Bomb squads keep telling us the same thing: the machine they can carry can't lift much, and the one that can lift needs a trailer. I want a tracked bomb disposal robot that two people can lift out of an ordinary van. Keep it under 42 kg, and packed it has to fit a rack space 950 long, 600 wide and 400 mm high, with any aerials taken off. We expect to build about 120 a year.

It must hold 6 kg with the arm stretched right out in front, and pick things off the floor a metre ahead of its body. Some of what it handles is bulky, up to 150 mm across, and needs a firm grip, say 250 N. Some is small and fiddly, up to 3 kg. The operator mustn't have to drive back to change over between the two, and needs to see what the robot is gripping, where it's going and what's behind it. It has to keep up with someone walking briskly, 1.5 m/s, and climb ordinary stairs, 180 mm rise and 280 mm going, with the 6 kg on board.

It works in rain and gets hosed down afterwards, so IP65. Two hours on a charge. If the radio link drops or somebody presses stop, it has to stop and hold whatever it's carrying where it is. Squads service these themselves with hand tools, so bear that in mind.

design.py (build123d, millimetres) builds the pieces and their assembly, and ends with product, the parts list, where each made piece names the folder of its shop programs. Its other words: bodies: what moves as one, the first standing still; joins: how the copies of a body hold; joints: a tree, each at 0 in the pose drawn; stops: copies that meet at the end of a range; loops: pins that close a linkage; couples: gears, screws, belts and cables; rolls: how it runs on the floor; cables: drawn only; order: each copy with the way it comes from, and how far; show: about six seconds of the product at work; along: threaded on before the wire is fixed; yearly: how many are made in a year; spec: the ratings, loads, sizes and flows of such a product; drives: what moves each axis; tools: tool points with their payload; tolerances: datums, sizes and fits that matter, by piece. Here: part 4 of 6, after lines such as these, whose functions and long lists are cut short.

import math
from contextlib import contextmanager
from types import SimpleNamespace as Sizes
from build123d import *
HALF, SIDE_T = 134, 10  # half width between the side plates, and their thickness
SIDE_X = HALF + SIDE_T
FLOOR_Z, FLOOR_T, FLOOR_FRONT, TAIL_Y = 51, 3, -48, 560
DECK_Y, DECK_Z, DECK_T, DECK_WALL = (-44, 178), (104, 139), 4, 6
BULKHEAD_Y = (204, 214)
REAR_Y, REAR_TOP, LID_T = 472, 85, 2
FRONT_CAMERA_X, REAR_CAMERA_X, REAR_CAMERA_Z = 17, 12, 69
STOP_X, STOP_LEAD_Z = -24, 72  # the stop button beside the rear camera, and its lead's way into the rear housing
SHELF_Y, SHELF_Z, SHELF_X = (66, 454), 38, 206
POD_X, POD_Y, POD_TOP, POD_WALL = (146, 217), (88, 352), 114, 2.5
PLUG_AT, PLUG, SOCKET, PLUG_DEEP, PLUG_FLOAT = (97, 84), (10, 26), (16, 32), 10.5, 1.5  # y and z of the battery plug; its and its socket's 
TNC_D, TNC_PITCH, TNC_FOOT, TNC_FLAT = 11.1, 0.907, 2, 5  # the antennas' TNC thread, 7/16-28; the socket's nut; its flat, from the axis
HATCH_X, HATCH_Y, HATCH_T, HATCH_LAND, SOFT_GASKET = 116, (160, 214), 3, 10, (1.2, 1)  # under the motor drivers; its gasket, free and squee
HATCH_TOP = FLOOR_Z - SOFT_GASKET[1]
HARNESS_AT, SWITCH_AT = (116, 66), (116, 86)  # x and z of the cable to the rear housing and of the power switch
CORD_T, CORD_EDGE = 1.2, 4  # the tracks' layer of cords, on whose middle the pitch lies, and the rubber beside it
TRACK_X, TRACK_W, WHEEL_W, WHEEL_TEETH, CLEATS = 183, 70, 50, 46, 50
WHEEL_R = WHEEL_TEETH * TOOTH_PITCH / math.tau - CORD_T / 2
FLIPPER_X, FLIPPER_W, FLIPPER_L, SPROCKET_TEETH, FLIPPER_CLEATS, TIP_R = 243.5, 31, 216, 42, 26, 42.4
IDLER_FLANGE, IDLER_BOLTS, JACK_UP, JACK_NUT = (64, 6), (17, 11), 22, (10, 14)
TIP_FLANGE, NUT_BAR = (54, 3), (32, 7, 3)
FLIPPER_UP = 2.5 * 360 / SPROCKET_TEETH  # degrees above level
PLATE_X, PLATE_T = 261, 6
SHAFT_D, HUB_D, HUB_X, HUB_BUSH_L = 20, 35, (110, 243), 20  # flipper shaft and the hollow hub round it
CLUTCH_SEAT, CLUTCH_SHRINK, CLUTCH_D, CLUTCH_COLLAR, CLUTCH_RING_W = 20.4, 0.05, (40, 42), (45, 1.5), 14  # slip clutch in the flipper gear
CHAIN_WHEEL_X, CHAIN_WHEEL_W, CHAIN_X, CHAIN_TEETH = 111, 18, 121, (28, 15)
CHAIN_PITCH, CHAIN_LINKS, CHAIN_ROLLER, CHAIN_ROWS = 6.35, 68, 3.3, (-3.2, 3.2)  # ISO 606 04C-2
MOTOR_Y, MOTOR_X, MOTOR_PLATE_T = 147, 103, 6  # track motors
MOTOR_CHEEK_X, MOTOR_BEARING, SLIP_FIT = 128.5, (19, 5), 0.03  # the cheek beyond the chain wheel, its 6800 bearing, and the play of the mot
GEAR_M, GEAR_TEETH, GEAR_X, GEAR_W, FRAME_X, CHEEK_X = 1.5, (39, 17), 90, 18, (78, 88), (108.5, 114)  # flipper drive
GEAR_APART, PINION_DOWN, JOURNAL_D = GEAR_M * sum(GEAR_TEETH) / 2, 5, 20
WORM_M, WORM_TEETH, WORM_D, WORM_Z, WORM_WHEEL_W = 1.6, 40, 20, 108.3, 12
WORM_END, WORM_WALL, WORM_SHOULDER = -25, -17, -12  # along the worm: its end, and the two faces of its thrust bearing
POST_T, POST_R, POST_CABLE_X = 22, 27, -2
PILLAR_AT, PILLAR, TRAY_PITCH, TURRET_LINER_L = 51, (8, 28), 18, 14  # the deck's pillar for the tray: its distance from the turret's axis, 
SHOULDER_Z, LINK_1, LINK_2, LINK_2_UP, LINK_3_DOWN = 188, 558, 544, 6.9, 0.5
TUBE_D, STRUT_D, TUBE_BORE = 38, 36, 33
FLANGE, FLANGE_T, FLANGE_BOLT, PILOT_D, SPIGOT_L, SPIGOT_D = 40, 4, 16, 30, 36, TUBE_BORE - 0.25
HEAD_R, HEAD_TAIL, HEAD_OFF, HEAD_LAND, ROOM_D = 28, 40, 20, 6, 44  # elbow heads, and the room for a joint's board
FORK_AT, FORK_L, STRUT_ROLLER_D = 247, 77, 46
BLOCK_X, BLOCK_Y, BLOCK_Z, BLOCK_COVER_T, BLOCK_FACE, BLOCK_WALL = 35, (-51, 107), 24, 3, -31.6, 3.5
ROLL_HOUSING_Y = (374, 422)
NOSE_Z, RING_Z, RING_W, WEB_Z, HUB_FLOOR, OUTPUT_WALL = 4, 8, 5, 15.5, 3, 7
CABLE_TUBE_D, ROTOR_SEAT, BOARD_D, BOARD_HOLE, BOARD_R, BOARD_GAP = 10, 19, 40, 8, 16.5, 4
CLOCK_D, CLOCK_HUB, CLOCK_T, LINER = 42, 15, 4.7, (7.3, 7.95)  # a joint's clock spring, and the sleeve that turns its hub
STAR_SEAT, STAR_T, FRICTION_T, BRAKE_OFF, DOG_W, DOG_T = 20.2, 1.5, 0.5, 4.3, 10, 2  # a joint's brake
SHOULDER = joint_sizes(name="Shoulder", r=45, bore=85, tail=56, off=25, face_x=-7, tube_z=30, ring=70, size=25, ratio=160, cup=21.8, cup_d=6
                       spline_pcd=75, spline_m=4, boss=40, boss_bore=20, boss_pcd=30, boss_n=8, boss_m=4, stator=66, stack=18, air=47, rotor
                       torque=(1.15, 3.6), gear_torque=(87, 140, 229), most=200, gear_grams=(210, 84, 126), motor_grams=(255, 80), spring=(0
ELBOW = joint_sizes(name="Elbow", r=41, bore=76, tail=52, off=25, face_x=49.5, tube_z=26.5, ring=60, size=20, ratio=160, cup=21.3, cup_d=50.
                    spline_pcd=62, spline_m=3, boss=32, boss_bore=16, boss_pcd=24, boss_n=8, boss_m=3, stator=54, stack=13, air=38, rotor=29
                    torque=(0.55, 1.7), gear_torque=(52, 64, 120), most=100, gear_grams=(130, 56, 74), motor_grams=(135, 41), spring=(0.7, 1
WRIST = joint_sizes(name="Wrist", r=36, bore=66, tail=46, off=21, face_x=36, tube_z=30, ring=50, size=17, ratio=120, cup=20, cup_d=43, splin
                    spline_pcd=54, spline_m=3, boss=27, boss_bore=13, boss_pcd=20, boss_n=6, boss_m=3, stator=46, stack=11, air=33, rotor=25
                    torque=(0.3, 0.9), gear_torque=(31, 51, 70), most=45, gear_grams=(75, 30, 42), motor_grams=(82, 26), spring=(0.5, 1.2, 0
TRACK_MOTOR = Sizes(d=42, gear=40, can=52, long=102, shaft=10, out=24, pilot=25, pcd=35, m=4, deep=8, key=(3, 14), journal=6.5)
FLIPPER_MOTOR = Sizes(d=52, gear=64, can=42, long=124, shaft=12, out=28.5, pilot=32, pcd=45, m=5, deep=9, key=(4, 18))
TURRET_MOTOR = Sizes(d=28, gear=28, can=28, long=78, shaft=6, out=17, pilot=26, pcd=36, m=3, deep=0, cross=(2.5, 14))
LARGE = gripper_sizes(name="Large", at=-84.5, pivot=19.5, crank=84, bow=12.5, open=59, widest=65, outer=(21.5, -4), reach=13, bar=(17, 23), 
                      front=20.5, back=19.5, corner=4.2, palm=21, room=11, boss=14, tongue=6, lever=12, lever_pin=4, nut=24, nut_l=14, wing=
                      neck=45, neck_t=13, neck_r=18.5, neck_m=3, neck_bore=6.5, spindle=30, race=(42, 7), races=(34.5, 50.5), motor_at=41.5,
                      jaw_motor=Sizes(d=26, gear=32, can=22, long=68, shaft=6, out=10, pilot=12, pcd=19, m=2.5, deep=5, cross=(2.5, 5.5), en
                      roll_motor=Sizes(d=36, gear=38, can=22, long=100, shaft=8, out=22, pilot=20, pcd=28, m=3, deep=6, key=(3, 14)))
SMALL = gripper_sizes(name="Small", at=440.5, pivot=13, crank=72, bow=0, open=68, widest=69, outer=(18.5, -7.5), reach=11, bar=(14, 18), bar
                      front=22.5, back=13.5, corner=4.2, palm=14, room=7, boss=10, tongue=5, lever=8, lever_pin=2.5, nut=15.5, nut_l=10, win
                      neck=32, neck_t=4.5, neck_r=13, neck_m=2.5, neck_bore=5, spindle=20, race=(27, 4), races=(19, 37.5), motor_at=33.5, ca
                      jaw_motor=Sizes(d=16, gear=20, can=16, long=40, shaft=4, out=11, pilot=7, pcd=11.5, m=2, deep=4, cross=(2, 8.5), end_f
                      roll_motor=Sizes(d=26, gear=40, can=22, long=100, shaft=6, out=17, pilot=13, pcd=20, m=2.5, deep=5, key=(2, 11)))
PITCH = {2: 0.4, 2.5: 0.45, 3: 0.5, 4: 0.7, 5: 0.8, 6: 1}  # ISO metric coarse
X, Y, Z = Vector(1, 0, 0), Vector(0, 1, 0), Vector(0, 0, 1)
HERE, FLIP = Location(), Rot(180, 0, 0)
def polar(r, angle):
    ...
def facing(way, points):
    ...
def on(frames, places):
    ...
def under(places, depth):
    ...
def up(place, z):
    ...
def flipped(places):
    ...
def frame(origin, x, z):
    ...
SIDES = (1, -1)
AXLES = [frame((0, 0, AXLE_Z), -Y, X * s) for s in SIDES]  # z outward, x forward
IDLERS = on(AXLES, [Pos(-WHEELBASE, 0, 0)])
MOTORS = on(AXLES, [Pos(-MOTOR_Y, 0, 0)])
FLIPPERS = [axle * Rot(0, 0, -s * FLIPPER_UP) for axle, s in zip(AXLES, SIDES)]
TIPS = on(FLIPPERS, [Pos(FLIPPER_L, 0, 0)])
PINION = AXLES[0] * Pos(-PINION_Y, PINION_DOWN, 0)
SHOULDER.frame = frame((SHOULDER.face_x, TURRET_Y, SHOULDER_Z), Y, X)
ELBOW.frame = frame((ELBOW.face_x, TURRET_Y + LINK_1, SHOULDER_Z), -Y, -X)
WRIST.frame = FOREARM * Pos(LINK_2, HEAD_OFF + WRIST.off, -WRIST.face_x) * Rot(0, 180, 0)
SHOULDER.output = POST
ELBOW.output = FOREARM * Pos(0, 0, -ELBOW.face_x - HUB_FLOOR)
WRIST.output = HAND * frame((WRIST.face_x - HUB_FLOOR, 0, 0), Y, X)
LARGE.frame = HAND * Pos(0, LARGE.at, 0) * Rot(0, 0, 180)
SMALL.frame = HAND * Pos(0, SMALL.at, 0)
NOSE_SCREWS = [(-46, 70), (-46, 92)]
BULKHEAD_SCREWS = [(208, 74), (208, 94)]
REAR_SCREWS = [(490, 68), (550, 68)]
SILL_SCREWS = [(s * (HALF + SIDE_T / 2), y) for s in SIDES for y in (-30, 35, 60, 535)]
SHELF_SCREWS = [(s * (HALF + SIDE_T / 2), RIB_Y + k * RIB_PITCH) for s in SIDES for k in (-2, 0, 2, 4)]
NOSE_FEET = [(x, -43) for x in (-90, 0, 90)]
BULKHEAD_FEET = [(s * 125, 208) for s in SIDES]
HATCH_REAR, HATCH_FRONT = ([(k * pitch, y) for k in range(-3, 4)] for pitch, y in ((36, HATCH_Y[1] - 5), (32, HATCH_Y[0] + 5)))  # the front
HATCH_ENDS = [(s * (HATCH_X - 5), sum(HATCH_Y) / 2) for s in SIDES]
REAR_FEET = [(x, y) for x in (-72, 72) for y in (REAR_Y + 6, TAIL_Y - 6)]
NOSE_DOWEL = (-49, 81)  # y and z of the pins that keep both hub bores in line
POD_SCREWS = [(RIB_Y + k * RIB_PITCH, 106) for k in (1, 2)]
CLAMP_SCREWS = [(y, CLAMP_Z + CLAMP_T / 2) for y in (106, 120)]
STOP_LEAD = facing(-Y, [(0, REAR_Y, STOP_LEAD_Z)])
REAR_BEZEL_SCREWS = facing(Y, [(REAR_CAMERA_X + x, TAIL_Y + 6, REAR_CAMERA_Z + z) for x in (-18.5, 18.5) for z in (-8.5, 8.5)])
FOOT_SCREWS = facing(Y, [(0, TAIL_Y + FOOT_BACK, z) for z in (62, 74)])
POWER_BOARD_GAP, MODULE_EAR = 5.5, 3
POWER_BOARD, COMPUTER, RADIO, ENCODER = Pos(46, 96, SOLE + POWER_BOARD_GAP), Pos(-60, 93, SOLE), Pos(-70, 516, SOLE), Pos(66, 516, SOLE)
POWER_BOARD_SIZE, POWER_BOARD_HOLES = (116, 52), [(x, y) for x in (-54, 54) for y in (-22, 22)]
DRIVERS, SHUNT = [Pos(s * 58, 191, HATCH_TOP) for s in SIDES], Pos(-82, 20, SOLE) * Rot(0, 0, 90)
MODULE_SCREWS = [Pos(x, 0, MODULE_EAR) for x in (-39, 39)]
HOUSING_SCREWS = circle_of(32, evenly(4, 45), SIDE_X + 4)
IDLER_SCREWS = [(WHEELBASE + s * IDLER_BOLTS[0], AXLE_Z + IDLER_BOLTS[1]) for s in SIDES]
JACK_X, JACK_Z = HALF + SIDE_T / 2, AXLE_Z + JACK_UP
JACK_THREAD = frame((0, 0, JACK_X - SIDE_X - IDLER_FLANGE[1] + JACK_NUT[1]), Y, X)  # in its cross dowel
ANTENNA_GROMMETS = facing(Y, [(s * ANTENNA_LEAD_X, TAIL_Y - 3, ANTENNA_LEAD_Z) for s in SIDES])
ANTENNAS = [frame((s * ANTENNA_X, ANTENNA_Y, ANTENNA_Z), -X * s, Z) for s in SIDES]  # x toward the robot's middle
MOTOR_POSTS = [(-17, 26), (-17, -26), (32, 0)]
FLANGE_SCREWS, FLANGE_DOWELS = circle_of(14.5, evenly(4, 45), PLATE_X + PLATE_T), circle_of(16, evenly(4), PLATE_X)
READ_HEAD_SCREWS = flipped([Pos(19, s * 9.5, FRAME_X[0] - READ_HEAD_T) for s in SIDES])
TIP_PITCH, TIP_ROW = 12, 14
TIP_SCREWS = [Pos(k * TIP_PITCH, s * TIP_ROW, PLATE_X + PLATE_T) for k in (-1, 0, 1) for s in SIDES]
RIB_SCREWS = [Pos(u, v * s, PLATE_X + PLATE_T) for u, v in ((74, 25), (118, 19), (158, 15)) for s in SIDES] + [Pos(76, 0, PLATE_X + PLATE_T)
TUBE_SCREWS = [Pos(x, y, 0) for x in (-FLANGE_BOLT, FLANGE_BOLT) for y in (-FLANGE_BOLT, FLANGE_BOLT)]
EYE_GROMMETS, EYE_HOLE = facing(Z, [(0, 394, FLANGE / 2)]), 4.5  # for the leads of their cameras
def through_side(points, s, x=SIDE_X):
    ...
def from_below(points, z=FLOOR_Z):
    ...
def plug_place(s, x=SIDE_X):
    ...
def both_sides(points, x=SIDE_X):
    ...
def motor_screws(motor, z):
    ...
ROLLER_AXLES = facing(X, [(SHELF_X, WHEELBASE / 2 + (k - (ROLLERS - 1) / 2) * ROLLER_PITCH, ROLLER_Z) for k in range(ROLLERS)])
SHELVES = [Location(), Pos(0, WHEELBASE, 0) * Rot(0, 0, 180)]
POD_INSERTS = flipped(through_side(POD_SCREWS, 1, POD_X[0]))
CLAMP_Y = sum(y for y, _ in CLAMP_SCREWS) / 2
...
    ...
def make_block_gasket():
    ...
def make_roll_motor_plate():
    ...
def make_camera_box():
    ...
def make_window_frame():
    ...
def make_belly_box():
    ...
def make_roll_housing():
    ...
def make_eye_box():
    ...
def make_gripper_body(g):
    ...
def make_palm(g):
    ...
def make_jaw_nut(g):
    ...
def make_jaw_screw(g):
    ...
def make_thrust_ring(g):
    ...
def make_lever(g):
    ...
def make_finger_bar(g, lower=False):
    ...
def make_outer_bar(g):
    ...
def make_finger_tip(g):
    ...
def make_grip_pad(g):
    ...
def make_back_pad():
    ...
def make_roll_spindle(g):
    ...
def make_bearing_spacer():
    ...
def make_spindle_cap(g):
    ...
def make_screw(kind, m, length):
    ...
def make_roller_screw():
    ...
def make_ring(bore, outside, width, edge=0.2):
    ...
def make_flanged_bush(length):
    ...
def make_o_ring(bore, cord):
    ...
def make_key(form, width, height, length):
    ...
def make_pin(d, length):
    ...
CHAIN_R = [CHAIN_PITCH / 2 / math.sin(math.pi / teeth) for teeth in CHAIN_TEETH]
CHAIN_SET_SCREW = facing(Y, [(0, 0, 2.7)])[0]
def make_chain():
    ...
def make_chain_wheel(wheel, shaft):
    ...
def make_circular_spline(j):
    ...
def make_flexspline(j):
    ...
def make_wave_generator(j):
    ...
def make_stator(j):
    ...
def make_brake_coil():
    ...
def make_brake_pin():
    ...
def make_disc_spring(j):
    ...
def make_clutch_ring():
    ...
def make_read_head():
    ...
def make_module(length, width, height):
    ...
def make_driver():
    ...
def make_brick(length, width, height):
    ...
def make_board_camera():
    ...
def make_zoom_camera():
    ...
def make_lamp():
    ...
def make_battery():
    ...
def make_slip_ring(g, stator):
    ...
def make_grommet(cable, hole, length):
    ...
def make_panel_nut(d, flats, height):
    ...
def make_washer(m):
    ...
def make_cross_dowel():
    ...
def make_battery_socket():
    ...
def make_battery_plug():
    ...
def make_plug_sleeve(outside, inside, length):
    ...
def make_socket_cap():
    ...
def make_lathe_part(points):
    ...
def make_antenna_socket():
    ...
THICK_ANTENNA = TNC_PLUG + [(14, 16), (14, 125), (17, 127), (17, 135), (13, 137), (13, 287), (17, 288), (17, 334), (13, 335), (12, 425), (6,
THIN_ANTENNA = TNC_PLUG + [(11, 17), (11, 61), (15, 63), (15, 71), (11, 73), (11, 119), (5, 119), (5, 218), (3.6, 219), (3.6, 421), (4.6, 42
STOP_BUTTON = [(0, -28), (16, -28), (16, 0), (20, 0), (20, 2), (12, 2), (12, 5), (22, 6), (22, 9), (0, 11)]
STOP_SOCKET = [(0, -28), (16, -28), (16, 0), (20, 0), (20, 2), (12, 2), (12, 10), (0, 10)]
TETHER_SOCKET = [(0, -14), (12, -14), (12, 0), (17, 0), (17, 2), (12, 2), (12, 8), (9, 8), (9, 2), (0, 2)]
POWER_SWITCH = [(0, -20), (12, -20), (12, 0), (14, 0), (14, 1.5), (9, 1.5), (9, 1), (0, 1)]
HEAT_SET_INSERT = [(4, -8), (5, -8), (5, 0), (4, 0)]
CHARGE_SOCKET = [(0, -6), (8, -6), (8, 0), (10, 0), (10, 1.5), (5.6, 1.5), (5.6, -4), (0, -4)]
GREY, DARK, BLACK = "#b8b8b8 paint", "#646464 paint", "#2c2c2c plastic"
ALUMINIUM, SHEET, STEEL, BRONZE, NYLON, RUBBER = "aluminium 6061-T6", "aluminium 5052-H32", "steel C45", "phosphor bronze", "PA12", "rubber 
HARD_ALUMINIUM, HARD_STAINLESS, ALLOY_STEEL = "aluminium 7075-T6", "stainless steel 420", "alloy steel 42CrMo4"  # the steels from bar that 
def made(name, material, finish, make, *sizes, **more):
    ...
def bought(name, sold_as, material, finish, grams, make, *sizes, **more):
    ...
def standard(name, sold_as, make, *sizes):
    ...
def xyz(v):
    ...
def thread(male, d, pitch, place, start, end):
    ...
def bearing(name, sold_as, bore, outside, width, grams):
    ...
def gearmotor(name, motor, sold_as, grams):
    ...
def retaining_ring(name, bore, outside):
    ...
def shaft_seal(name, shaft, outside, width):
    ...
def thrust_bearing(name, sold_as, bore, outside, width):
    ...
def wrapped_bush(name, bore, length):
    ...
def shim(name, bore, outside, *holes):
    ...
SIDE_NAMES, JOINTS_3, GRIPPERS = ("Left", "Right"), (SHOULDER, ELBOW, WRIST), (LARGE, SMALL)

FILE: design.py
made("Tip axle", "stainless steel 303", "stainless steel", make_tip_axle)
made("Tip nut bar", "stainless steel 304", "stainless steel", make_nut_bar)
made("Idler axle", "stainless steel 303", "stainless steel", make_idler_axle)
made("Hub housing", ALUMINIUM, "aluminium", make_hub_housing)
made("Drive hub", "stainless steel 303", "stainless steel", make_drive_hub)
made("Motor plate", ALUMINIUM, "aluminium", make_motor_plate)
made("Motor cheek", ALUMINIUM, "aluminium", make_motor_cheek)
made("Flipper frame", HARD_ALUMINIUM, "aluminium", make_flipper_frame)
made("Flipper shaft", ALLOY_STEEL, "bright steel", make_flipper_shaft)
made("Clutch hub", ALLOY_STEEL, "bright steel", make_clutch_hub)
made("Flipper gear", STEEL, "blackened steel", make_flipper_gear)
made("Flipper pinion", STEEL, "blackened steel", make_flipper_pinion)
made("Flipper flange", HARD_STAINLESS, "stainless steel", make_flipper_flange)
made("Flipper plate", ALUMINIUM, GREY, make_flipper_plate)
made("Flipper rib", NYLON, BLACK, make_flipper_rib)
made("Turret spindle", ALUMINIUM, GREY, make_turret_spindle)
made("Turret retainer", STEEL, "blackened steel", make_turret_retainer)
made("Clock spring tray", ALUMINIUM, "aluminium", make_clock_spring_tray)
bought("Worm wheel", f"throated worm wheel, module {WORM_M}, {WORM_TEETH} teeth, right hand, 45 N m, bored and drilled to order", "aluminium bronze CuAl10Ni5Fe4", "bronze", 255, make_worm_wheel)
made("Worm", STEEL, "bright steel", make_worm)
made("Worm bracket", HARD_ALUMINIUM, "aluminium", make_worm_bracket)
made("Turret post", HARD_ALUMINIUM, GREY, make_post)
made("Board cover", SHEET, GREY, make_cover, POST_R, POST_R - 2.5)
made("Board gasket", RUBBER, "black rubber", make_cover_gasket, POST_R, POST_R - 2.5)
made("Joint board", "FR4", "green", make_joint_board)
made("Power board", "FR4", "green", make_power_board)
for j in JOINTS_3:
    made(f"{j.name} drum", HARD_ALUMINIUM, GREY, make_drum, j)
    made(f"{j.name} cover", SHEET, GREY, make_cover, j.r, j.bore / 2 - 3)
    made(f"{j.name} gasket", RUBBER, "black rubber", make_cover_gasket, j.r, j.bore / 2 - 3)
    made(f"{j.name} output hub", HARD_ALUMINIUM, "aluminium", make_output_hub, j)
    made(f"{j.name} clamp bush", STEEL, "bright steel", make_clamp_bush, j)
    made(f"{j.name} rotor hub", ALUMINIUM, "aluminium", make_rotor_hub, j)
    made(f"{j.name} brake star", "spring steel", "bright steel", make_brake_star, j)
    bought(f"{j.name} friction ring", f"sintered bronze friction ring {STAR_SEAT + 0.2:g} x {j.flange} x {FRICTION_T}", "sintered bronze", "bronze", round((j.flange ** 2 - 416) / 370, 1), make_ring, STAR_SEAT + 0.2, j.flange, FRICTION_T, 0)
    bought(f"{j.name} brake spring", "disc spring {} x {:g} x {}, {} high when free, fitted at {} with {} N".format(j.flange, STAR_SEAT + 0.2, *j.spring), "spring steel", "blackened steel",
           round((j.flange ** 2 - 416) * j.spring[0] / 162, 1), make_disc_spring, j)
    made(f"{j.name} cable tube", "stainless steel 303", "stainless steel", make_cable_tube, j)
    made(f"{j.name} motor carrier", ALUMINIUM, "aluminium", make_motor_carrier, j)
    reducer = "strain wave reducer, high-torque cup component set {}, {} to 1, {} N m at 2000 rpm, {} N m average, {} N m peak".format(j.size, j.ratio, *j.gear_torque)  # wave generator and boss are bored to order
    for name, make, grams in zip(("circular spline", "flexspline", "wave generator"), (make_circular_spline, make_flexspline, make_wave_generator), j.gear_grams):
        bought(f"{j.name} {name}", reducer, "alloy steel", "bright steel", grams, make, j)
    motor = f"frameless torque motor {j.stator} x {j.stack}, 24 V, {j.torque[0]} N m rated, {j.torque[1]} N m peak, Hall sensors"
    bought(f"{j.name} stator", motor, "laminated silicon steel, copper", "copper", j.motor_grams[0], make_stator, j)
    bought(f"{j.name} rotor", motor, "steel ring with neodymium magnets", "nickel", j.motor_grams[1], make_ring, j.rotor, j.air - 1, j.stack)
    bearing(f"{j.name} bearing", "slim crossed roller bearing", j.ring, j.ring + 11, RING_W, 0.65 * j.ring)
    retaining_ring(f"{j.name} hub ring", j.ring - 1.4, j.ring + 3)
    retaining_ring(f"{j.name} drum ring", j.ring + 8, j.ring + 12.6)
    shaft_seal(f"{j.name} seal", j.ring + 3, j.ring + 11, 3)  # a slim section, made to order
    shim(f"{j.name} output shim", j.boss_bore + 0.2, j.ring - 16, j.boss_pcd, j.boss_n, j.boss_m)
    shim(f"{j.name} spline shim", j.cup_d + 2.2, j.spline - 0.2, j.spline_pcd, 8, j.spline_m)
    bought(f"{j.name} cable liner", "thin-walled tube {} x {}".format(*LINER), "nylon", "white plastic", 0.6, make_ring, *LINER, j.top - CLOCK_T + 2 - LINER_END, 0)
made("Brake dog", "spring steel", "bright steel", make_brake_dog)
# Nine flat ribbons 3.8 x 0.25 lie in 2.2 to 3.4 turns between hub and case, which gives 430 degrees; it is fitted at the middle of the joint's range. Made to order, with plugs on both sides.
CLOCK_SPRING = f"clock spring rotary connector {CLOCK_D} x {CLOCK_T - 0.1:g}, flat cable, 430 degrees, 5 ways of 10 A, 12 of 1 A and one 75 ohm video line"
bought("Clock spring case", CLOCK_SPRING, "PBT, copper", "black plastic", 9, make_ring, CLOCK_HUB + 0.1, CLOCK_D, CLOCK_T - 0.1)
bought("Clock spring hub", CLOCK_SPRING, "PBT, copper", "white plastic", 1.5, make_ring, BOARD_HOLE, CLOCK_HUB, CLOCK_T - 0.3)
bought("Turret cable liner", "thin-walled tube {} x {}".format(*LINER), "nylon", "white plastic", 0.1, make_ring, *LINER, TURRET_LINER_L, 0)
LINK_1_TUBE, LINK_2_TUBE = LINK_1 - SHOULDER.tail - ELBOW.tail - 2 * FLANGE_T, LINK_2 - HEAD_TAIL - WRIST.tail - 2 * FLANGE_T
LINK_3_TUBE, STRUT_TUBE = ROLL_HOUSING_Y[0] - BLOCK_Y[1] - 2 * FLANGE_T, FORK_AT - HEAD_TAIL - 2 * FLANGE_T
made("Upper arm tube", ALUMINIUM, GREY, make_tube, TUBE_D, LINK_1_TUBE)
made("Forearm tube", ALUMINIUM, GREY, make_tube, TUBE_D, LINK_2_TUBE)
made("Hand tube", ALUMINIUM, GREY, make_hand_tube)
made("Strut tube", ALUMINIUM, GREY, make_tube, STRUT_D, STRUT_TUBE)
made("Tube flange", HARD_ALUMINIUM, GREY, make_tube_flange)
made("Motor sleeve", ALUMINIUM, GREY, make_motor_sleeve)
made("Elbow head", HARD_ALUMINIUM, GREY, make_elbow_head)
made("Strut head", ALUMINIUM, GREY, make_strut_head)
made("Strut fork", ALUMINIUM, GREY, make_fork)
made("Strut roller", "acetal (POM)", BLACK, make_strut_roller)
made("Wrist block", HARD_ALUMINIUM, GREY, make_wrist_block)
made("Block cover", ALUMINIUM, GREY, make_block_cover)
made("Block gasket", "foam", "black rubber", make_block_gasket)
made("Roll motor plate", ALUMINIUM, "aluminium", make_roll_motor_plate)
made("Bearing spacer", ALUMINIUM, "aluminium", make_bearing_spacer)
made("Camera box", ALUMINIUM, GREY, make_camera_box)
made("Window frame", SHEET, GREY, make_window_frame)
made("Belly camera box", NYLON, "#b8b8b8 plastic", make_belly_box)
made("Roll housing", ALUMINIUM, GREY, make_roll_housing)
made("Eye box", NYLON, "#b8b8b8 plastic", make_eye_box)
made("Back pad", RUBBER, "#303030 rubber", make_back_pad)
for g in GRIPPERS:
    made(f"{g.name} gripper body", HARD_ALUMINIUM, GREY, make_gripper_body, g)
    made(f"{g.name} palm", ALUMINIUM, GREY, make_palm, g)
    made(f"{g.name} jaw nut", BRONZE, "bronze", make_jaw_nut, g, threads=[thread(False, g.screw, g.pitch, HERE, -g.nut_l / 2, g.nut_l / 2)])
    made(f"{g.name} jaw screw", HARD_STAINLESS, "stainless steel", make_jaw_screw, g, threads=[thread(True, g.screw, g.pitch, HERE, 0.3 - g.stroke - g.nut_l / 2, g.stroke + g.nut_l / 2 + 1)])
    made(f"{g.name} thrust ring", BRONZE, "bronze", make_thrust_ring, g)
    made(f"{g.name} jaw lever", HARD_STAINLESS, "stainless steel", make_lever, g)
    made(f"{g.name} finger bar A", HARD_ALUMINIUM, GREY, make_finger_bar, g)
    made(f"{g.name} finger bar B", HARD_ALUMINIUM, GREY, make_finger_bar, g, True)
    made(f"{g.name} outer bar", HARD_ALUMINIUM, GREY, make_outer_bar, g)
    made(f"{g.name} finger tip", HARD_ALUMINIUM, GREY, make_finger_tip, g)
    made(f"{g.name} grip pad", RUBBER, "#303030 rubber", make_grip_pad, g)
    made(f"{g.name} roll spindle", HARD_ALUMINIUM, GREY, make_roll_spindle, g)
    made(f"{g.name} spindle cap", STEEL, "bright steel", make_spindle_cap, g)
    bearing(f"{g.name} roll bearing", "sealed thin ball bearing", g.spindle, *g.race, 0.8 * g.spindle if g is LARGE else 6)
    retaining_ring(f"{g.name} spindle ring", g.spindle - 1, g.spindle + 2.5)
    thrust_bearing(f"{g.name} thrust", "needle thrust bearing with washers", g.screw, *g.thrust)
    standard(f"{g.name} jaw O-ring", f"ORING {g.screw}x{g.seal}", make_o_ring, g.screw, g.seal)
    wrapped_bush(f"{g.name} finger bush", g.boss, g.bush_l)
    bought(f"{g.name} finger post", f"spacer {g.pin + 0.2} x {2 * g.pin - 1} x {2 * g.bar[0]}", "aluminium", "aluminium", round(g.pin ** 2 * g.bar[0] / 110, 1), make_ring, g.pin + 0.2, 2 * g.pin - 1, 2 * g.bar[0])
    ear = [thread(False, 2.5, PITCH[2.5], Pos(-22, 0, 19.5), 0, -8)] if g is LARGE else []
    bought(f"{g.name} slip ring stator", f"through-bore slip ring, bore {g.cap}, 4 ways, 2 A", "PBT", "black plastic", 9, make_slip_ring, g, True, threads=ear)
    bought(f"{g.name} slip ring rotor", f"through-bore slip ring, bore {g.cap}, 4 ways, 2 A", "PBT", "brass", 4, make_slip_ring, g, False)
gearmotor("Track motor", TRACK_MOTOR, "planetary gear motor 42 mm with 52 mm outer-rotor brushless motor, 24 V 250 W, 19 to 1, 6.3 N m rated, Hall sensors, spring brake, long shaft", 1050)
gearmotor("Flipper motor", FLIPPER_MOTOR, "reinforced planetary gear motor 52 mm, brushless 24 V 70 W, 319 to 1, 40 N m rated, 60 N m peak, spring brake, multi-turn absolute encoder", 1300)
gearmotor("Turret motor", TURRET_MOTOR, "planetary gear motor 28 mm, 24 V 40 W, 28 to 1, 1.8 N m rated, multi-turn absolute encoder", 240)
gearmotor("Large roll motor", LARGE.roll_motor, "planetary gear motor 36 mm with 22 mm motor, 24 V 20 W, 526 to 1, 10 N m rated, multi-turn absolute encoder", 330)
gearmotor("Small roll motor", SMALL.roll_motor, "planetary gear motor 26 mm, 24 V 10 W, 406 to 1, 4.5 N m rated, multi-turn absolute encoder", 175)
gearmotor("Large jaw motor", LARGE.jaw_motor, "planetary gear motor 26 mm with 22 mm motor, 24 V 14 W, 231 to 1, 2.5 N m rated, 4.5 N m peak, two-wire Hall counter, slotted shaft", 155)
gearmotor("Small jaw motor", SMALL.jaw_motor, "planetary gear motor 16 mm, 24 V 8 W, 138 to 1, 0.7 N m rated, 1.1 N m peak, two-wire Hall counter, slotted shaft", 42)
bearing("Hub bearing", "sealed ball bearing 6807", 35, 47, 7, 29)
bearing("Idler bearing", "sealed ball bearing 6903", 17, 30, 7, 18)
bearing("Tip bearing", "sealed ball bearing 6900", 10, 22, 6, 9.5)
bearing("Motor bearing", "sealed ball bearing 6800", TRACK_MOTOR.shaft, *MOTOR_BEARING, 5.5)
bearing("Rotor bearing", "ball bearing 6700", 10, 15, 4, 2)
bearing("Worm bearing", "angular contact ball bearing 7000", 10, 26, 8, 19)
bearing("Pinion bearing", "ball bearing 6804", JOURNAL_D, FLIPPER_MOTOR.pilot, 7, 18)
wrapped_bush("Pinion bush", JOURNAL_D, 5)
thrust_bearing("Worm thrust", "thrust ball bearing F8-16M", 8, 16, WORM_SHOULDER - WORM_WALL)
wrapped_bush("Worm bush", 8, WORM_WALL - WORM_END)
bearing("Turret bearing", "crossed roller bearing, split outer ring", 40, 65, 10, 160)
shaft_seal("Hub seal", 40, 47, 4)
standard("Shaft O-ring", "ORING 20x1.78", make_o_ring, SHAFT_D, 1.78)
shaft_seal("Turret seal", 46, 58, 4)
retaining_ring("Hub ring", 33.4, 39)
retaining_ring("Idler ring", 16, 20)
retaining_ring("Tip ring", 9.2, 13)
bought("Hub bush", "flanged composite bush 20 x 23 x 21.5", "bronze, PTFE lined", "bronze", 18, make_flanged_bush, HUB_BUSH_L)
bought("Frame bush", "flanged composite bush 20 x 23 x 11.5", "bronze, PTFE lined", "bronze", 10, make_flanged_bush, 10)
for name, sheet, form, *size in (("Chain wheel key", 3, "A", 6, 4, 14), ("Wheel key", 3, "A", 6, 4, 60), ("Gear key", 1, "B", 6, 6, GEAR_W)):
    bought(name, "parallel key DIN 6885-{} {} {} x {} x {}".format(sheet, form, *size), "steel C45", "bright steel", round(math.prod(size) * 0.0075, 1), make_key, form, *size)

bought("Clutch ring", "torque-limiting tolerance ring {} x {} x {}, matched to slip at 130 +- 8 N m".format(*CLUTCH_D, CLUTCH_RING_W), "spring steel", "blackened steel", 9, make_clutch_ring, flexible=True)
FLIPPER_ENCODER = "off-axis absolute magnetic encoder for a 20 mm shaft, SSI, 5 V 0.2 W"
bought("Flipper encoder ring", FLIPPER_ENCODER, "steel, bonded ferrite", "nickel", 9, make_ring, SHAFT_D + 0.04, 28, 5)
bought("Flipper encoder head", FLIPPER_ENCODER, "potted board", "black plastic", 3, make_read_head)
for wheel, (name, shaft, grams) in enumerate((("Hub chain wheel", 30, 175), ("Motor chain wheel", TRACK_MOTOR.shaft, 55))):
    set_screw = thread(False, 4, PITCH[4], CHAIN_SET_SCREW, math.floor(CHAIN_R[wheel] - 3.8), shaft / 2)
    bought(name, f"sprocket 04C-2, {CHAIN_TEETH[wheel]} teeth, bored {shaft} with keyway", "steel C45", "blackened steel", grams, make_chain_wheel, wheel, shaft, threads=[set_screw])
bought("Drive chain", f"roller chain 04C-2, duplex, {CHAIN_LINKS} pitches, with connecting link", "steel", "grey steel", 121, make_chain)
bought("Motor spacer", "spacer 4.3 x 8 x 19.5", "aluminium", "aluminium", 1.9, make_ring, 4.3, 8, MOTOR_CHEEK_X - MOTOR_X - MOTOR_PLATE_T)
bought("Power board spacer", "spacer 3.2 x 6 x 5.5", "nylon", "white plastic", 0.1, make_ring, 3.2, 6, POWER_BOARD_GAP)
bought("Joint board spacer", "spacer 2.7 x 5 x 4", "nylon", "white plastic", 0.1, make_ring, 2.7, 5, BOARD_GAP)
bought("Roller screw", "low-head shoulder screw 5 x 5, M4", "stainless steel", "stainless steel", 2.2, make_roller_screw, threads=[thread(True, 4, PITCH[4], HERE, 0, -7)])
bought("Jack nut", "cross dowel 10 x 14, M4 off centre", "stainless steel", "stainless steel", 8, make_cross_dowel, threads=[thread(False, 4, PITCH[4], JACK_THREAD, -5, 5)])
standard("Washer M5", "ISO7089 M5", make_washer, 5)
bought("Encoder magnet", "ring magnet 10 x 16 x 2, diametral", "neodymium", "nickel", 1.8, make_ring, CABLE_TUBE_D, 16, 2)
bought("Brake coil", "spring-return pull solenoid 8 x 15, 24 V 1.5 W", "steel", "zinc steel", 4, make_brake_coil)
bought("Brake pin", "spring-return pull solenoid 8 x 15, 24 V 1.5 W", "steel", "bright steel", 0.6, make_brake_pin)
bought("Battery", "lithium-ion pack 6S3P 21.6 V 10.5 Ah 30 A with resettable protection board, enable input, a charge input of its own with blocking switch, thermistor and 40 A fuse", "lithium-ion cells", "blue plastic", 950, make_battery)
bought("Computer", "embedded computer with inertial sensor, two CAN and two Ethernet ports, a camera input, an SSI input and a 5 V output, 12 V 10 W", "aluminium", "black paint", 190, make_module, 68, 52, 26)
bought("Radio", "mesh radio 2 x 2 W, Ethernet, wide input, 24 V 12 W", "aluminium", "black paint", 170, make_module, 68, 56, 22)
bought("Video encoder", "video encoder, 4 inputs with 5 V camera supply, and Ethernet switch, 12 V 5 W", "aluminium", "black paint", 130, make_module, 68, 56, 20)
bought("Motor driver", "two-axis servo driver with brake outputs and safe torque off input, CAN, 24 V 2 x 30 A peak", "aluminium", "black paint", 150, make_driver)
bought("Shunt regulator", "shunt regulator (braking chopper with resistor) for 24 V, clamps at 28 V, 150 W for 10 s", "aluminium", "black paint", 110, make_module, 68, 40, 18)
bought("Gripper driver", "four-channel DC motor driver, CAN, 24 V 4 x 3 A", "potted board", "black plastic", 22, make_brick, 9, 50, 28)
bought("Video switch", "five-input video switch with 12 V and 5 V camera supplies, CAN, 24 V 8 W", "potted board", "black plastic", 14, make_brick, 34, 22, 10)
bought("Satellite receiver", "GNSS receiver with patch antenna, 5 V 0.5 W", "ABS", "#b8b8b8 plastic", 28, make_brick, 45, 24, 8)
bought("Camera", "board camera with sealed lens, 5 V 0.6 W", "plastic, glass", "black plastic", 4, make_board_camera)
bought("Zoom camera", "zoom block camera 10 x, 12 V 3 W", "plastic, glass", "black plastic", 85, make_zoom_camera, threads=[thread(False, 2, PITCH[2], Pos(x, y, 0), 0, -6) for x in (-12, 12) for y in (-12, 12)])
bought("Camera window", "glass window 24 x 2", "glass", "clear", 2.3, make_pin, 24, 2)
bought("Lamp", "LED lamp module 12 V 3 W", "aluminium, acrylic", "white plastic", 6, make_lamp)
TNC_THREAD = thread(False, TNC_D, TNC_PITCH, HERE, TNC_FOOT, 11.2)
bought("Antenna socket", "sealed TNC bulkhead socket, 50 ohm, right-angled, with crimped RG316 lead and MMCX plug", "brass, PTFE", "nickel", 12, make_antenna_socket, threads=[thread(True, TNC_D, TNC_PITCH, HERE, 0, 11)])
bought("Antenna socket nut", "thin panel nut 7/16-28", "brass", "nickel", 1.3, make_panel_nut, TNC_D, 14, TNC_FOOT, threads=[thread(False, TNC_D, TNC_PITCH, HERE, 0, TNC_FOOT)])
bought("Video antenna", "sleeve dipole antenna 485 mm, TNC plug", "glass fibre", "#303030 plastic", 130, make_lathe_part, THICK_ANTENNA, threads=[TNC_THREAD])
bought("Control antenna", "whip antenna 428 mm, TNC plug", "steel, rubber", "#303030 plastic", 60, make_lathe_part, THIN_ANTENNA, threads=[TNC_THREAD])
for name, sold_as, finish, grams, shape, d, pitch, flats in (("Stop button", "latching emergency stop button 16 mm, 2 NC, 24 V 1 A, IP67", "#303030 plastic", 18, STOP_BUTTON, 16, 1, 19),
                                                             ("Stop lead socket", "sealed panel feed-through M16, 4 ways, with moulded four-core lead, 24 V 1 A, IP67", "nickel", 25, STOP_SOCKET, 16, 1, 19),
                                                             ("Power switch", "flat latching push switch 12 mm, 24 V 1 A, IP67", "stainless steel", 9, POWER_SWITCH, 12, 0.75, 14),
                                                             ("Tether socket", "panel socket M12, 8 pins, IP67", "nickel", 14, TETHER_SOCKET, 12, 1, 14),
                                                             ("Charging socket", "sealed panel socket M8, 25.2 V 4 A", "black plastic", 3, CHARGE_SOCKET, 8, 0.75, 10)):
    bought(name, sold_as, "brass, plastic", finish, grams, make_lathe_part, shape, threads=[thread(True, d, pitch, HERE, 0, shape[0][1])])
    bought(f"{name} nut", f"thin panel nut M{d}x{pitch}", "brass", "brass", round(0.017 * (0.87 * flats ** 2 - 0.79 * d ** 2), 1), make_panel_nut, d, flats, 2, threads=[thread(False, d, pitch, HERE, 0, 2)])
bought("Harness grommet", "sleeve grommet for cables to 7.5 mm, 10 mm hole", "rubber EPDM", "black rubber", 0.5, make_grommet, 7.5, 10, 10)
bought("Antenna grommet", "slit sleeve grommet for 2.5 mm cable, 4 mm hole", "rubber EPDM", "black rubber", 0.1, make_grommet, 2.5, 4, 3)
bought("Deck grommet", "sleeve grommet for cable to 4.5 mm, 6 mm hole", "rubber EPDM", "black rubber", 0.1, make_grommet, 4.5, 6, DECK_WALL)
bought("Block grommet", "sleeve grommet for cable to 5.4 mm, 6.5 mm hole", "rubber EPDM", "black rubber", 0.1, make_grommet, 5.4, 6.5, 3.5)
bought("Eye grommet", "sleeve grommet for cable to 3 mm, 4.5 mm hole", "rubber EPDM", "black rubber", 0.1, make_grommet, 3, EYE_HOLE, 6.4)
bought("Lead grommet", "sleeve grommet for 1.4 mm cable, 2.2 mm hole", "silicone", "black rubber", 0.1, make_ring, 1.5, 2.15, 8, 0)
bought("Post grommet", "sleeve bush for cable to 7.5 mm, 9 mm hole", "nylon", "white plastic", 0.4, make_grommet, 7.5, 9, 20)
bought("Turret grommet", "sleeve bush for 8 mm tube, 12 mm hole", "nylon", "white plastic", 0.7, make_grommet, 7.9, 12, 8)
bought("Battery socket", "sealed blind-mate power socket 16 x 32, keyed, two 4 mm poles of 60 A and 2 signal poles", "brass, plastic", "black plastic", 14, make_battery_socket)
bought("Battery plug", "sealed blind-mate power plug 10 x 26, keyed, two 4 mm poles of 60 A and 2 signal poles", "brass, plastic", "black plastic", 11, make_battery_plug)
bought("Plug mount", "floating mount for the power plug", "rubber EPDM", "black rubber", 0.3, make_plug_sleeve, PLUG_FLOAT - 0.03, 0.03, POD_X[0] - SIDE_X)
bought("Plug strain relief", "strain relief boot for four 3.2 mm leads and two 1.6 mm pairs", "rubber EPDM", "black rubber", 0.7, make_plug_sleeve, 0, -1, 8)
bought("Socket cap", "blanking cap for the power socket", "rubber EPDM", "black rubber", 1.5, make_socket_cap)
bought("Tube plug", "blanking plug for a 4 mm hole", "rubber EPDM", "#b8b8b8 rubber", 0.1, make_lathe_part, [(0, -2.4), (4.1, -2.4), (4.1, 0), (6, 0), (6, 0.6), (0, 0.6)])
standard("Pod insert", "INSERT M4x8", make_lathe_part, HEAT_SET_INSERT)


# ---- Assembly, in the order of the work. Each piece comes from a way given in its own frame.
# Screws in joints and drives are of class 12.9. All screws get medium threadlocker, which also seals those that pass a wall. Cross pins are pressed in with retaining compound, so that none wanders.
# Seams without a gasket (hull walls and floor, bezels, camera boxes, tube flanges, output hubs) get a non-setting flange sealant
# Cameras, grommets, video switch, gripper driver, clock springs and their liners are bedded in silicone; slip rings, encoder magnets, thrust washers and thrust rings sit in a retaining compound that lets go by hand tools.
# Tracks are endless. They go on with their axles slid in, and are then tensioned (main 250 N, flipper 100 N a run); the order lists them as wound
PLACES, BODIES, JOINS, BENCHES = {}, {"hull": []}, [], [[]]


def along(place, way):
    return xyz((place * Pos(way)).position - place.position)


def copy(name, body, place):
    PLACES.setdefault(name, []).append(place)
    BODIES.setdefault(body, []).append(f"{name}-{len(PLACES[name])}")
    return BODIES[body][-1]


def step(copies, place, way, travel):
    steps, new = BENCHES[-1], {"put": copies}
    if steps and way:
        new.update({"from": along(place, way), "travel": travel})
    steps.append(new)


def put(name, body, place=HERE, way=Z, travel=40, **joins):
    """One copy; joins as press=other copy, glue=..., snap=..."""
    new = copy(name, body, place)
    step([new], place, way, travel)
    JOINS.extend([new, other, how] for how, others in joins.items() for other in ([others] if isinstance(others, str) else others))
    return new


def put_all(name, body, places, travel=30):
    """Copies that come along their own z; those that come the same way share a step."""
    ways = {}
    for place in places:
        ways.setdefault(tuple(along(place, Z)), []).append((copy(name, body, place), place))
    for group in ways.values():
        step([new for new, _ in group], group[0][1], Z, travel)


def put_unit(parts, way, travel):
    """The parts of one bought unit, each as (name, body, place)."""
    copies = [copy(*part) for part in parts]
    step(copies, parts[0][2], way, travel)
    return copies


def put_bearing(name, place, way, housing, shaft, travel=30):
    """Returns the inner and the outer ring."""
    return put_unit([(f"{name} inner ring", shaft, place), (f"{name} outer ring", housing, place)], way, travel)


def put_motor(name, place, housing, shaft, turn=0, travel=40):
    return put_unit([(name, housing, place), (f"{name} shaft", shaft, place * Rot(0, 0, turn))], -Z, travel)


def put_band(name, body, place):
    new = copy(name, body, place)
    BENCHES[-1].append({"put": [new], "in_place": "wound"})
    return new


def put_track(name, body, place):
    cords, track = put_band(f"{name} cords", body, place), put_band(name, body, place)
    join("overmould", (track, cords))
    return track


def screws(kind, m, length, body, places, travel=None):
    name = {"ISO4762": "Cap screw", "ISO7380": "Button screw", "ISO10642": "Countersunk screw", "ISO4026": "Set screw", "Plastics": "Screw for plastics"}[kind] + f" M{m}x{length}"
    if kind == "Plastics":
        bought(name, f"countersunk thread-forming screw for plastics {m} x {length}", "steel", "stainless steel", m * length / 45, make_screw, kind, m, length, threads=[thread(True, m, -0.45 * m, HERE, -0.62 * m, -length)])
    else:
        standard(name, f"{kind} M{m}x{length}", make_screw, kind, m, length)
    put_all(name, body, places, travel or length + 6)


def dowel(d, length, body, place, pressed_in, hardened=False):
    name = f"{'Hardened' if hardened else 'Dowel'} pin {d}x{length}"
    if hardened:
        bought(name, f"hardened dowel pin {d} m6 x {length}, ISO 8734", "hardened stainless steel", "ground steel", round(d * d * length / 162, 2), make_pin, d + 0.012, length)
    else:
        standard(name, f"ISO2338 {d}x{length}", make_pin, d, length)
    return put(name, body, place * Pos(0, 0, -length / 2), Z, length + 12, press=pressed_in)


def put_thrust(name, place, width, housing, shaft, travel):
    """Returns the shaft's washer."""
    return put_unit([(f"{name} housing washer", housing, place), (f"{name} shaft washer", shaft, up(place, width / 2 + 0.02))], -Z, travel)[1]


def join(how, *pairs):
    JOINS.extend([a, b, how] for a, b in pairs)


@contextmanager
def aside(name, place=HERE, way=Z, travel=100, path=None):
    """Builds a group on the bench, then brings it in."""
    BENCHES.append([])
    yield
    steps = BENCHES.pop()
    if BENCHES[-1]:
        BENCHES[-1].append({"group": name, "steps": steps})
        BENCHES[-1].append({"put": ["@" + name], **({"path": path} if path else {"from": along(place, way), "travel": travel})})
    else:
        BENCHES[-1].extend(steps)


JOINTS, STOPS, LOOPS, COUPLES, DRIVES = [], [], [], [], []


def hinge(name, parent, body, place, way=Z, **more):
    JOINTS.append({"name": name, "type": "hinge", "on": parent, "moves": body, "at": xyz(place.position), "axis": along(place, way), **more})


def drive(name, by, rated, peak, speed, brake=False):
    DRIVES.append({"joint": name, "by": by, "rated": rated, "peak": peak, "speed": speed, "brake": brake})


def build_floor():
    put("Floor", "hull")
    with aside("bulkhead", travel=60):
        put("Bulkhead", "hull")
        for name, (x, z) in (("Stop lead socket", (0, 78)), ("Power switch", SWITCH_AT)):
            button = frame((x, BULKHEAD_Y[1], z), X, Y)
            put(name, "hull", button)
            put(f"{name} nut", "hull", up(button, BULKHEAD_Y[0] - BULKHEAD_Y[1] - 2), -Z, 50)
    put("Nose", "hull", travel=60)
    for place in both_sides([NOSE_DOWEL], HALF - 1):
        dowel(4, 12, "hull", place, "Nose-1")
    put("Rear housing", "hull", travel=60)
    for wall, way, x, y in (("Bulkhead-1", Y, HARNESS_AT[0], BULKHEAD_Y[1]), ("Rear housing-1", -Y, HARNESS_AT[0] - 2, REAR_Y)):
        put("Harness grommet", "hull", facing(way, [(x, y, HARNESS_AT[1])])[0], glue=wall)
    for place in ANTENNA_GROMMETS:
        put("Antenna grommet", "hull", place, travel=10, glue="Rear housing-1")
    put("Deck grommet", "hull", STOP_LEAD[0], travel=10, glue="Rear housing-1")
    screws("ISO7380", 4, 10, "hull", from_below(NOSE_FEET + BULKHEAD_FEET + REAR_FEET))
    for name, place in (("Computer", COMPUTER), ("Radio", RADIO), ("Video encoder", ENCODER), ("Shunt regulator", SHUNT)):
        put(name, "hull", place, travel=60)
        screws("ISO4762", 3, 6, "hull", on([place], MODULE_SCREWS))
    posts = on([POWER_BOARD], [Pos(*p) for p in POWER_BOARD_HOLES])
    put_all("Power board spacer", "hull", under(posts, POWER_BOARD_GAP))
    put("Power board", "hull", POWER_BOARD)
    screws("ISO4762", 3, 10, "hull", under(posts, -1.6))
    with aside("rear camera", way=Y, travel=20):
        bezel = put("Rear bezel", "hull")
        put("Camera", "hull", frame((REAR_CAMERA_X, TAIL_Y + 1.5, REAR_CAMERA_Z), X, Y), -Z, 15, glue=bezel)
    screws("ISO4762", 2.5, 8, "hull", under(REAR_BEZEL_SCREWS, 2.5))
    stop = frame((STOP_X, TAIL_Y, REAR_CAMERA_Z), X, Y)
    put("Stop button", "hull", stop)
    put("Stop button nut", "hull", up(stop, -11 - 2), -Z, 20)


def build_hatch():
    with aside("hatch", way=-Z, travel=60):
        hatch = put("Driver hatch", "hull")
        put("Hatch gasket", "hull", glue=hatch)
        for place in DRIVERS:
            put("Motor driver", "hull", place)
            screws("ISO4762", 3, 6, "hull", on([place], MODULE_SCREWS), 45)
    for length, points in ((8, HATCH_FRONT + HATCH_ENDS), (12, HATCH_REAR)):
        screws("ISO10642", 3, length, "hull", from_below(points, HATCH_TOP - HATCH_T))


def build_flipper_drive():
    tilt = math.degrees(math.asin(PINION_DOWN / GEAR_APART))
    turn = ((180 - tilt + FLIPPER_UP) * GEAR_TEETH[0] / 360 % 1 - 0.5) * 360 / GEAR_TEETH[1] - tilt
    with aside("flipper drive"):
        plate = put("Flipper frame", "hull")
        put("Frame bush", "hull", up(AXLES[0], FRAME_X[1]), press=plate)
        put("Flipper encoder head", "hull", AXLES[0], -Z)
        screws("ISO4762", 2.5, 12, "hull", on([AXLES[0]], READ_HEAD_SCREWS))
        put("Pinion bush", "hull", up(PINION, CHEEK_X[0] + 0.25), travel=15, press=plate)
        with aside("flipper pinion", PINION, -Z, 45):
            pinion = put("Flipper pinion", "flipper pinion", up(PINION, GEAR_X) * Rot(0, 0, turn))
            inner, outer = put_bearing("Pinion bearing", up(PINION, GEAR_X + PINION_Z[0]), -Z, "hull", "flipper pinion")
            join("press", (inner, pinion), (outer, plate))
        motor = put_motor("Flipper motor", up(PINION, FRAME_X[0]), "hull", "flipper pinion", turn)
        screws("ISO10642", 5, 16, "hull", on([PINION], motor_screws(FLIPPER_MOTOR, FRAME_X[1])), 45)
        gear = put("Flipper gear", "flippers", up(FLIPPERS[0], GEAR_X), Vector(polar(1, FLIPPER_UP - tilt)), 70)
        with aside("flipper shaft", FLIPPERS[0], travel=380):
            shaft = put("Flipper shaft", "flippers", FLIPPERS[0])
            put("Gear key", "flippers", FLIPPERS[0] * Pos(SHAFT_D / 2 - 3.5, 0, sum(GEAR_KEY) / 2), X, 8, press=shaft)
            hub = put("Clutch hub", "flippers", up(FLIPPERS[0], GEAR_X), travel=180, press=shaft)
            ring = put_band("Clutch ring", "flippers", up(FLIPPERS[0], GEAR_X + CLUTCH_GROOVE[0] + 0.05))
        join("snap", (ring, hub))
        join("press", (ring, gear))
        put("Flipper encoder ring", "flippers", up(FLIPPERS[0], FRAME_X[0] - 6.5), -Z, 350, glue=shaft)  # it tells the flippers' angle after the clutch has slipped
    hinge("flippers", "hull", "flippers", AXLES[0], -Z, range=[-FLIPPER_UP - 60, 180 - FLIPPER_UP])
    hinge("flipper pinion", "hull", "flipper pinion", PINION, -Z)
    COUPLES.append({"follows": "flipper pinion", "drive": "flippers", "ratio": -GEAR_TEETH[0] / GEAR_TEETH[1], "between": [pinion, gear]})
    drive("flippers", motor, 89, 120, 30, True)


def build_side(k):
    side, s, axle, at_motor = SIDE_NAMES[k].lower(), SIDES[k], AXLES[k], MOTORS[k]
    hub_body, motor_body, idler_body = f"{side} hub", f"{side} motor", f"{side} idler"
    with aside(f"{side} side", axle, travel=280):
        plate = put(f"{SIDE_NAMES[k]} side plate", "hull")
        socket = put("Battery socket", "hull", plug_place(s), glue=plate)
        if s < 0:
            put("Socket cap", "hull", plug_place(s), press=socket)
        put("Pod clamp", "hull", Pos(0, CLAMP_Y, 0) * Rot(0, 0, 90 - 90 * s), X)
        screws("ISO10642", 4, 20, "hull", flipped(through_side(CLAMP_SCREWS, s, HALF)))
        housing = put("Hub housing", "hull", axle)
        screws("ISO4762", 4, 12, "hull", on([axle], HOUSING_SCREWS))
        with aside(f"{side} drive hub", axle, travel=70):  # its outer bearing is pressed on by the inner ring; the other goes in last, by both rings at once
            hub = put("Drive hub", hub_body, axle)
            races = [put_bearing("Hub bearing", up(axle, 150), -Z, "hull", hub_body, 60)]
        put("Hub seal", "hull", up(axle, 158), travel=100, press=housing)
        races.append(put_bearing("Hub bearing", up(axle, HALF), -Z, "hull", hub_body, 40))
        for inner, outer in races:
            join("press", (inner, hub), (outer, housing))
        put("Hub ring", hub_body, up(axle, 133.02), -Z, snap=hub)
        put("Chain wheel key", hub_body, axle * Pos(13, 0, CHAIN_WHEEL_X + CHAIN_WHEEL_W / 2), X, 10, press=hub)
        large = put("Hub chain wheel", hub_body, up(axle, CHAIN_WHEEL_X), -Z)
        screws("ISO4026", 4, 6, hub_body, [up(up(axle, CHAIN_WHEEL_X) * CHAIN_SET_SCREW, 15 + 6)], 15)
        put("Shaft O-ring", hub_body, up(axle, HUB_X[1] - HUB_BUSH_L - 1.2))
        put("Hub bush", hub_body, up(axle, HUB_X[0]) * FLIP, press=hub)
        put("Hub bush", hub_body, up(axle, HUB_X[1]), press=hub)
        cheek = put("Motor cheek", "hull", at_motor, -Z)
        inner, outer = put_bearing("Motor bearing", up(at_motor, MOTOR_CHEEK_X), -Z, "hull", motor_body)
        put_all("Motor spacer", "hull", on([at_motor], [Pos(u, v, MOTOR_CHEEK_X) * FLIP for u, v in MOTOR_POSTS]))
        with aside(f"{side} track motor", axle, -Z):
            put("Motor plate", "hull", at_motor)
            motor = put_motor("Track motor", up(at_motor, MOTOR_X), "hull", motor_body)
            screws("ISO10642", 4, 12, "hull", on([at_motor], motor_screws(TRACK_MOTOR, MOTOR_X + MOTOR_PLATE_T)))
            small = put("Motor chain wheel", motor_body, up(at_motor, CHAIN_WHEEL_X))
            screws("ISO4026", 4, 6, motor_body, [up(up(at_motor, CHAIN_WHEEL_X) * CHAIN_SET_SCREW, TRACK_MOTOR.shaft / 2 + 6)], 15)
        join("press", (outer, cheek))
        join("glue", (inner, motor[1]))  # the journal slips in with retaining compound, so that no force goes through balls or gearhead
        screws("ISO4762", 4, 40, "hull", on([at_motor], [Pos(u, v, MOTOR_X) * FLIP for u, v in MOTOR_POSTS]))
        chain = put_band("Drive chain", "hull", up(axle, CHAIN_X) * Rot(0, 0, 180))  # its connecting link lets it come off the flipper shaft once the deck is lifted
    screws("ISO10642", 4, 20, "hull", through_side(NOSE_SCREWS + BULKHEAD_SCREWS + REAR_SCREWS, s))
    screws("ISO7380", 4, 10, "hull", from_below([p for p in SILL_SCREWS if p[0] * s > 0]))
    hinge(f"{side} track", "hull", hub_body, AXLES[0])
    hinge(f"{side} motor", "hull", motor_body, MOTORS[0])
    hinge(f"{side} idler", "hull", idler_body, IDLERS[0])
    COUPLES.append({"follows": f"{side} motor", "drive": f"{side} track", "between": [small, large], "belt": chain})
    drive(f"{side} track", motor, 11.4, 22, round(math.degrees(1800 / (WHEEL_R + CORD_T / 2))), True)
    return hub


def build_track(k, hub):
    side, s, axle, idler, flipper, tip = SIDE_NAMES[k].lower(), SIDES[k], AXLES[k], IDLERS[k], FLIPPERS[k], TIPS[k]
    hub_body, idler_body, tip_body = f"{side} hub", f"{side} idler", f"{side} tip wheel"
    with aside(f"{side} shelf", way=-Z, travel=60):
        put("Shelf", "hull", SHELVES[k])
        # The rollers turn freely on their shoulder screws, and are listed with the hull
        put_all("Track roller", "hull", on([SHELVES[k]], ROLLER_AXLES))
        put_all("Roller screw", "hull", on([SHELVES[k]], ROLLER_AXLES))
    screws("ISO4762", 4, 30, "hull", from_below([p for p in SHELF_SCREWS if p[0] * s > 0], SHELF_Z - 5))
    if s > 0:
        with aside("battery pod", way=X, travel=90):
            pod = put("Battery pod", "hull")
            socket = frame((176, POD_Y[1], 80), X, Y)
            put("Charging socket", "hull", socket, glue=pod)  # bedded in sealant
            put("Charging socket nut", "hull", up(socket, -POD_WALL - 2), -Z, 8)
            for y in (14.5, 135):
                put("Battery", "hull", Pos(POD_X[0] + 1, POD_Y[0] + y, SHELF_Z + POD_WALL), -X, 80, glue=pod)
            for place in POD_INSERTS:
                put("Pod insert", "hull", place, press=pod)  # melted in
            lid = put("Pod lid", "hull", way=-X, glue=pod)  # elastic bond: polyurethane sealant fills the rim's rebate, so that nylon and aluminium can move on each other
            with aside("battery plug", way=-X, travel=30):
                plug = put("Battery plug", "hull", plug_place(s))
                put("Plug mount", "hull", plug_place(s), glue=[plug, lid])
                put("Plug strain relief", "hull", plug_place(s, SIDE_X + 8), glue=plug)
        screws("ISO10642", 4, 20, "hull", flipped(through_side(POD_SCREWS, s, HALF)))
    upright = idler * Rot(0, 0, 90 + 90 * s)
    with aside(f"{side} idler axle", idler, travel=20):
        stub = put("Idler axle", "hull", upright)
        put("Jack nut", "hull", upright * Pos(0, JACK_UP, SIDE_X + IDLER_FLANGE[1] - JACK_NUT[1]), -Z, 20, press=stub)
    clamps = flipped(through_side(IDLER_SCREWS, s, HALF))
    put_all("Washer M5", "hull", clamps)
    screws("ISO4762", 5, 20, "hull", under(clamps, -1))
    with aside(f"{side} idler", idler, travel=60):  # a sleeve presses it on by the inner ring; its other bearing goes in last, by both rings at once
        rear = put("Idler wheel", idler_body, idler)
        races = [put_bearing("Idler bearing", up(idler, 160), -Z, idler_body, "hull")]
    races.append(put_bearing("Idler bearing", up(idler, 189), Z, idler_body, "hull"))
    for inner, outer in races:
        join("press", (inner, stub), (outer, rear))
    put("Idler ring", "hull", up(idler, 196.02), snap=stub)
    put("Wheel key", hub_body, axle * Pos(HUB_D / 2 - 2, 0, 204), X, 10, press=hub)
    front = put("Drive wheel", hub_body, axle, travel=110)
    track = put_track("Main track", "hull", up(axle, TRACK_X) * Rot(0, 0, 180))
    sprocket = put("Flipper sprocket", hub_body, axle, travel=60)
    put("Hub ring", hub_body, up(axle, 240.02), snap=hub)
    with aside(f"{side} flipper", flipper, travel=50):
        flange = put("Flipper flange", "flippers", flipper)
        dowels = [dowel(6, 12, "flippers", place, flange) for place in on([flipper], under(FLANGE_DOWELS, 1.8))]
        put("Flipper plate", "flippers", flipper, press=dowels)
        screws("ISO10642", 4, 16, "flippers", on([flipper], FLANGE_SCREWS))
        put("Flipper rib", "flippers", flipper, -Z)
        screws("Plastics", 3, 14, "flippers", on([flipper], RIB_SCREWS))
        stub = put("Tip axle", "flippers", tip, -Z)
        for row in SIDES:
            put("Tip nut bar", "flippers", tip * Pos(0, row * TIP_ROW, PLATE_X - TIP_FLANGE[1] - NUT_BAR[2]), -Z)
        screws("ISO10642", 3, 12, "flippers", on([tip], TIP_SCREWS))
        with aside(f"{side} tip wheel", tip, -Z, 40):  # pressed on as the idler is
            wheel = put("Tip wheel", tip_body, tip)
            races = [put_bearing("Tip bearing", up(tip, 248), Z, tip_body, "flippers")]
        races.append(put_bearing("Tip bearing", up(tip, 233), -Z, tip_body, "flippers"))
        for inner, outer in races:
            join("press", (inner, stub), (outer, wheel))
        put("Tip ring", "flippers", up(tip, 232.02), -Z, snap=stub)
    screws("ISO7380", 6, 16, "flippers", [up(flipper, PLATE_X + PLATE_T - 3.5)])
    band_round = put_track("Flipper track", "flippers", up(flipper, FLIPPER_X))
    put(f"{SIDE_NAMES[k]} antenna foot", "hull", way=Y)
    screws("ISO10642", 3, 10, "hull", on([Pos(s * (HALF + SIDE_T / 2), 0, 0)], FOOT_SCREWS))
    put("Antenna socket", "hull", ANTENNAS[k], -Z, 50)
    put("Antenna socket nut", "hull", ANTENNAS[k], travel=15)
    screws("ISO7380", 4, 45, "hull", facing(Y, [(s * JACK_X, TAIL_Y, JACK_Z)]))  # it lies 12 above the socket: the key reaches it once the antenna is unscrewed by hand
    hinge(f"{side} tip wheel", "flippers", tip_body, TIPS[0])
    COUPLES.append({"follows": f"{side} idler", "drive": f"{side} track", "between": [rear, front], "belt": track})
    COUPLES.append({"follows": f"{side} tip wheel", "drive": f"{side} track", "between": [wheel, sprocket], "belt": band_round})


def tube_screws(body, seat):
    """They are brought in beside the tube, two from each side."""
    for way in (X, -X) if body == "upper arm" else (Y, -Y):
        screws("ISO4762", 4, 10, body, on([up(seat, FLANGE_T)], [p for p in TUBE_SCREWS if p.position.dot(way) > 0]))
        BENCHES[-1][-1] = {"put": BENCHES[-1][-1]["put"], "path": [along(seat, Z * 45), along(seat, way * 30)]}


def build_tube(name, body, start, length, far_flange=True):
    """A tube bonded onto its flanges; start is the seat that it stands on."""
    with aside(name.lower(), start, travel=30 if far_flange else 70):
        tube = put(name, body, up(start, FLANGE_T))
        put("Tube flange", body, start, -Z, 50, glue=tube)
        end = up(start, length + 2 * FLANGE_T) * Rot(0, 180, 0)
        if far_flange:
            put("Tube flange", body, end, -Z, 50, glue=tube)
    tube_screws(body, start)
    return tube, end


def build_output(j, housing, link):
    """The drum with its bearing and output hub."""
    name, out = j.name, up(j.output, HUB_FLOOR)
    drum = put(f"{name} drum", housing, j.frame)
    with aside(f"{name.lower()} hub", j.frame, -Z, 30):
        hub = put(f"{name} output hub", link, out)
        inner, outer = put_bearing(f"{name} bearing", up(j.frame, RING_Z), Z, housing, link)
        put(f"{name} hub ring", link, up(out, RING_Z + RING_W + 0.02), snap=hub)
    join("press", (inner, hub), (outer, drum))
    put(f"{name} drum ring", housing, up(j.frame, RING_Z - 0.97), -Z, snap=drum)
    put(f"{name} seal", housing, up(j.frame, NOSE_Z), -Z, press=drum)
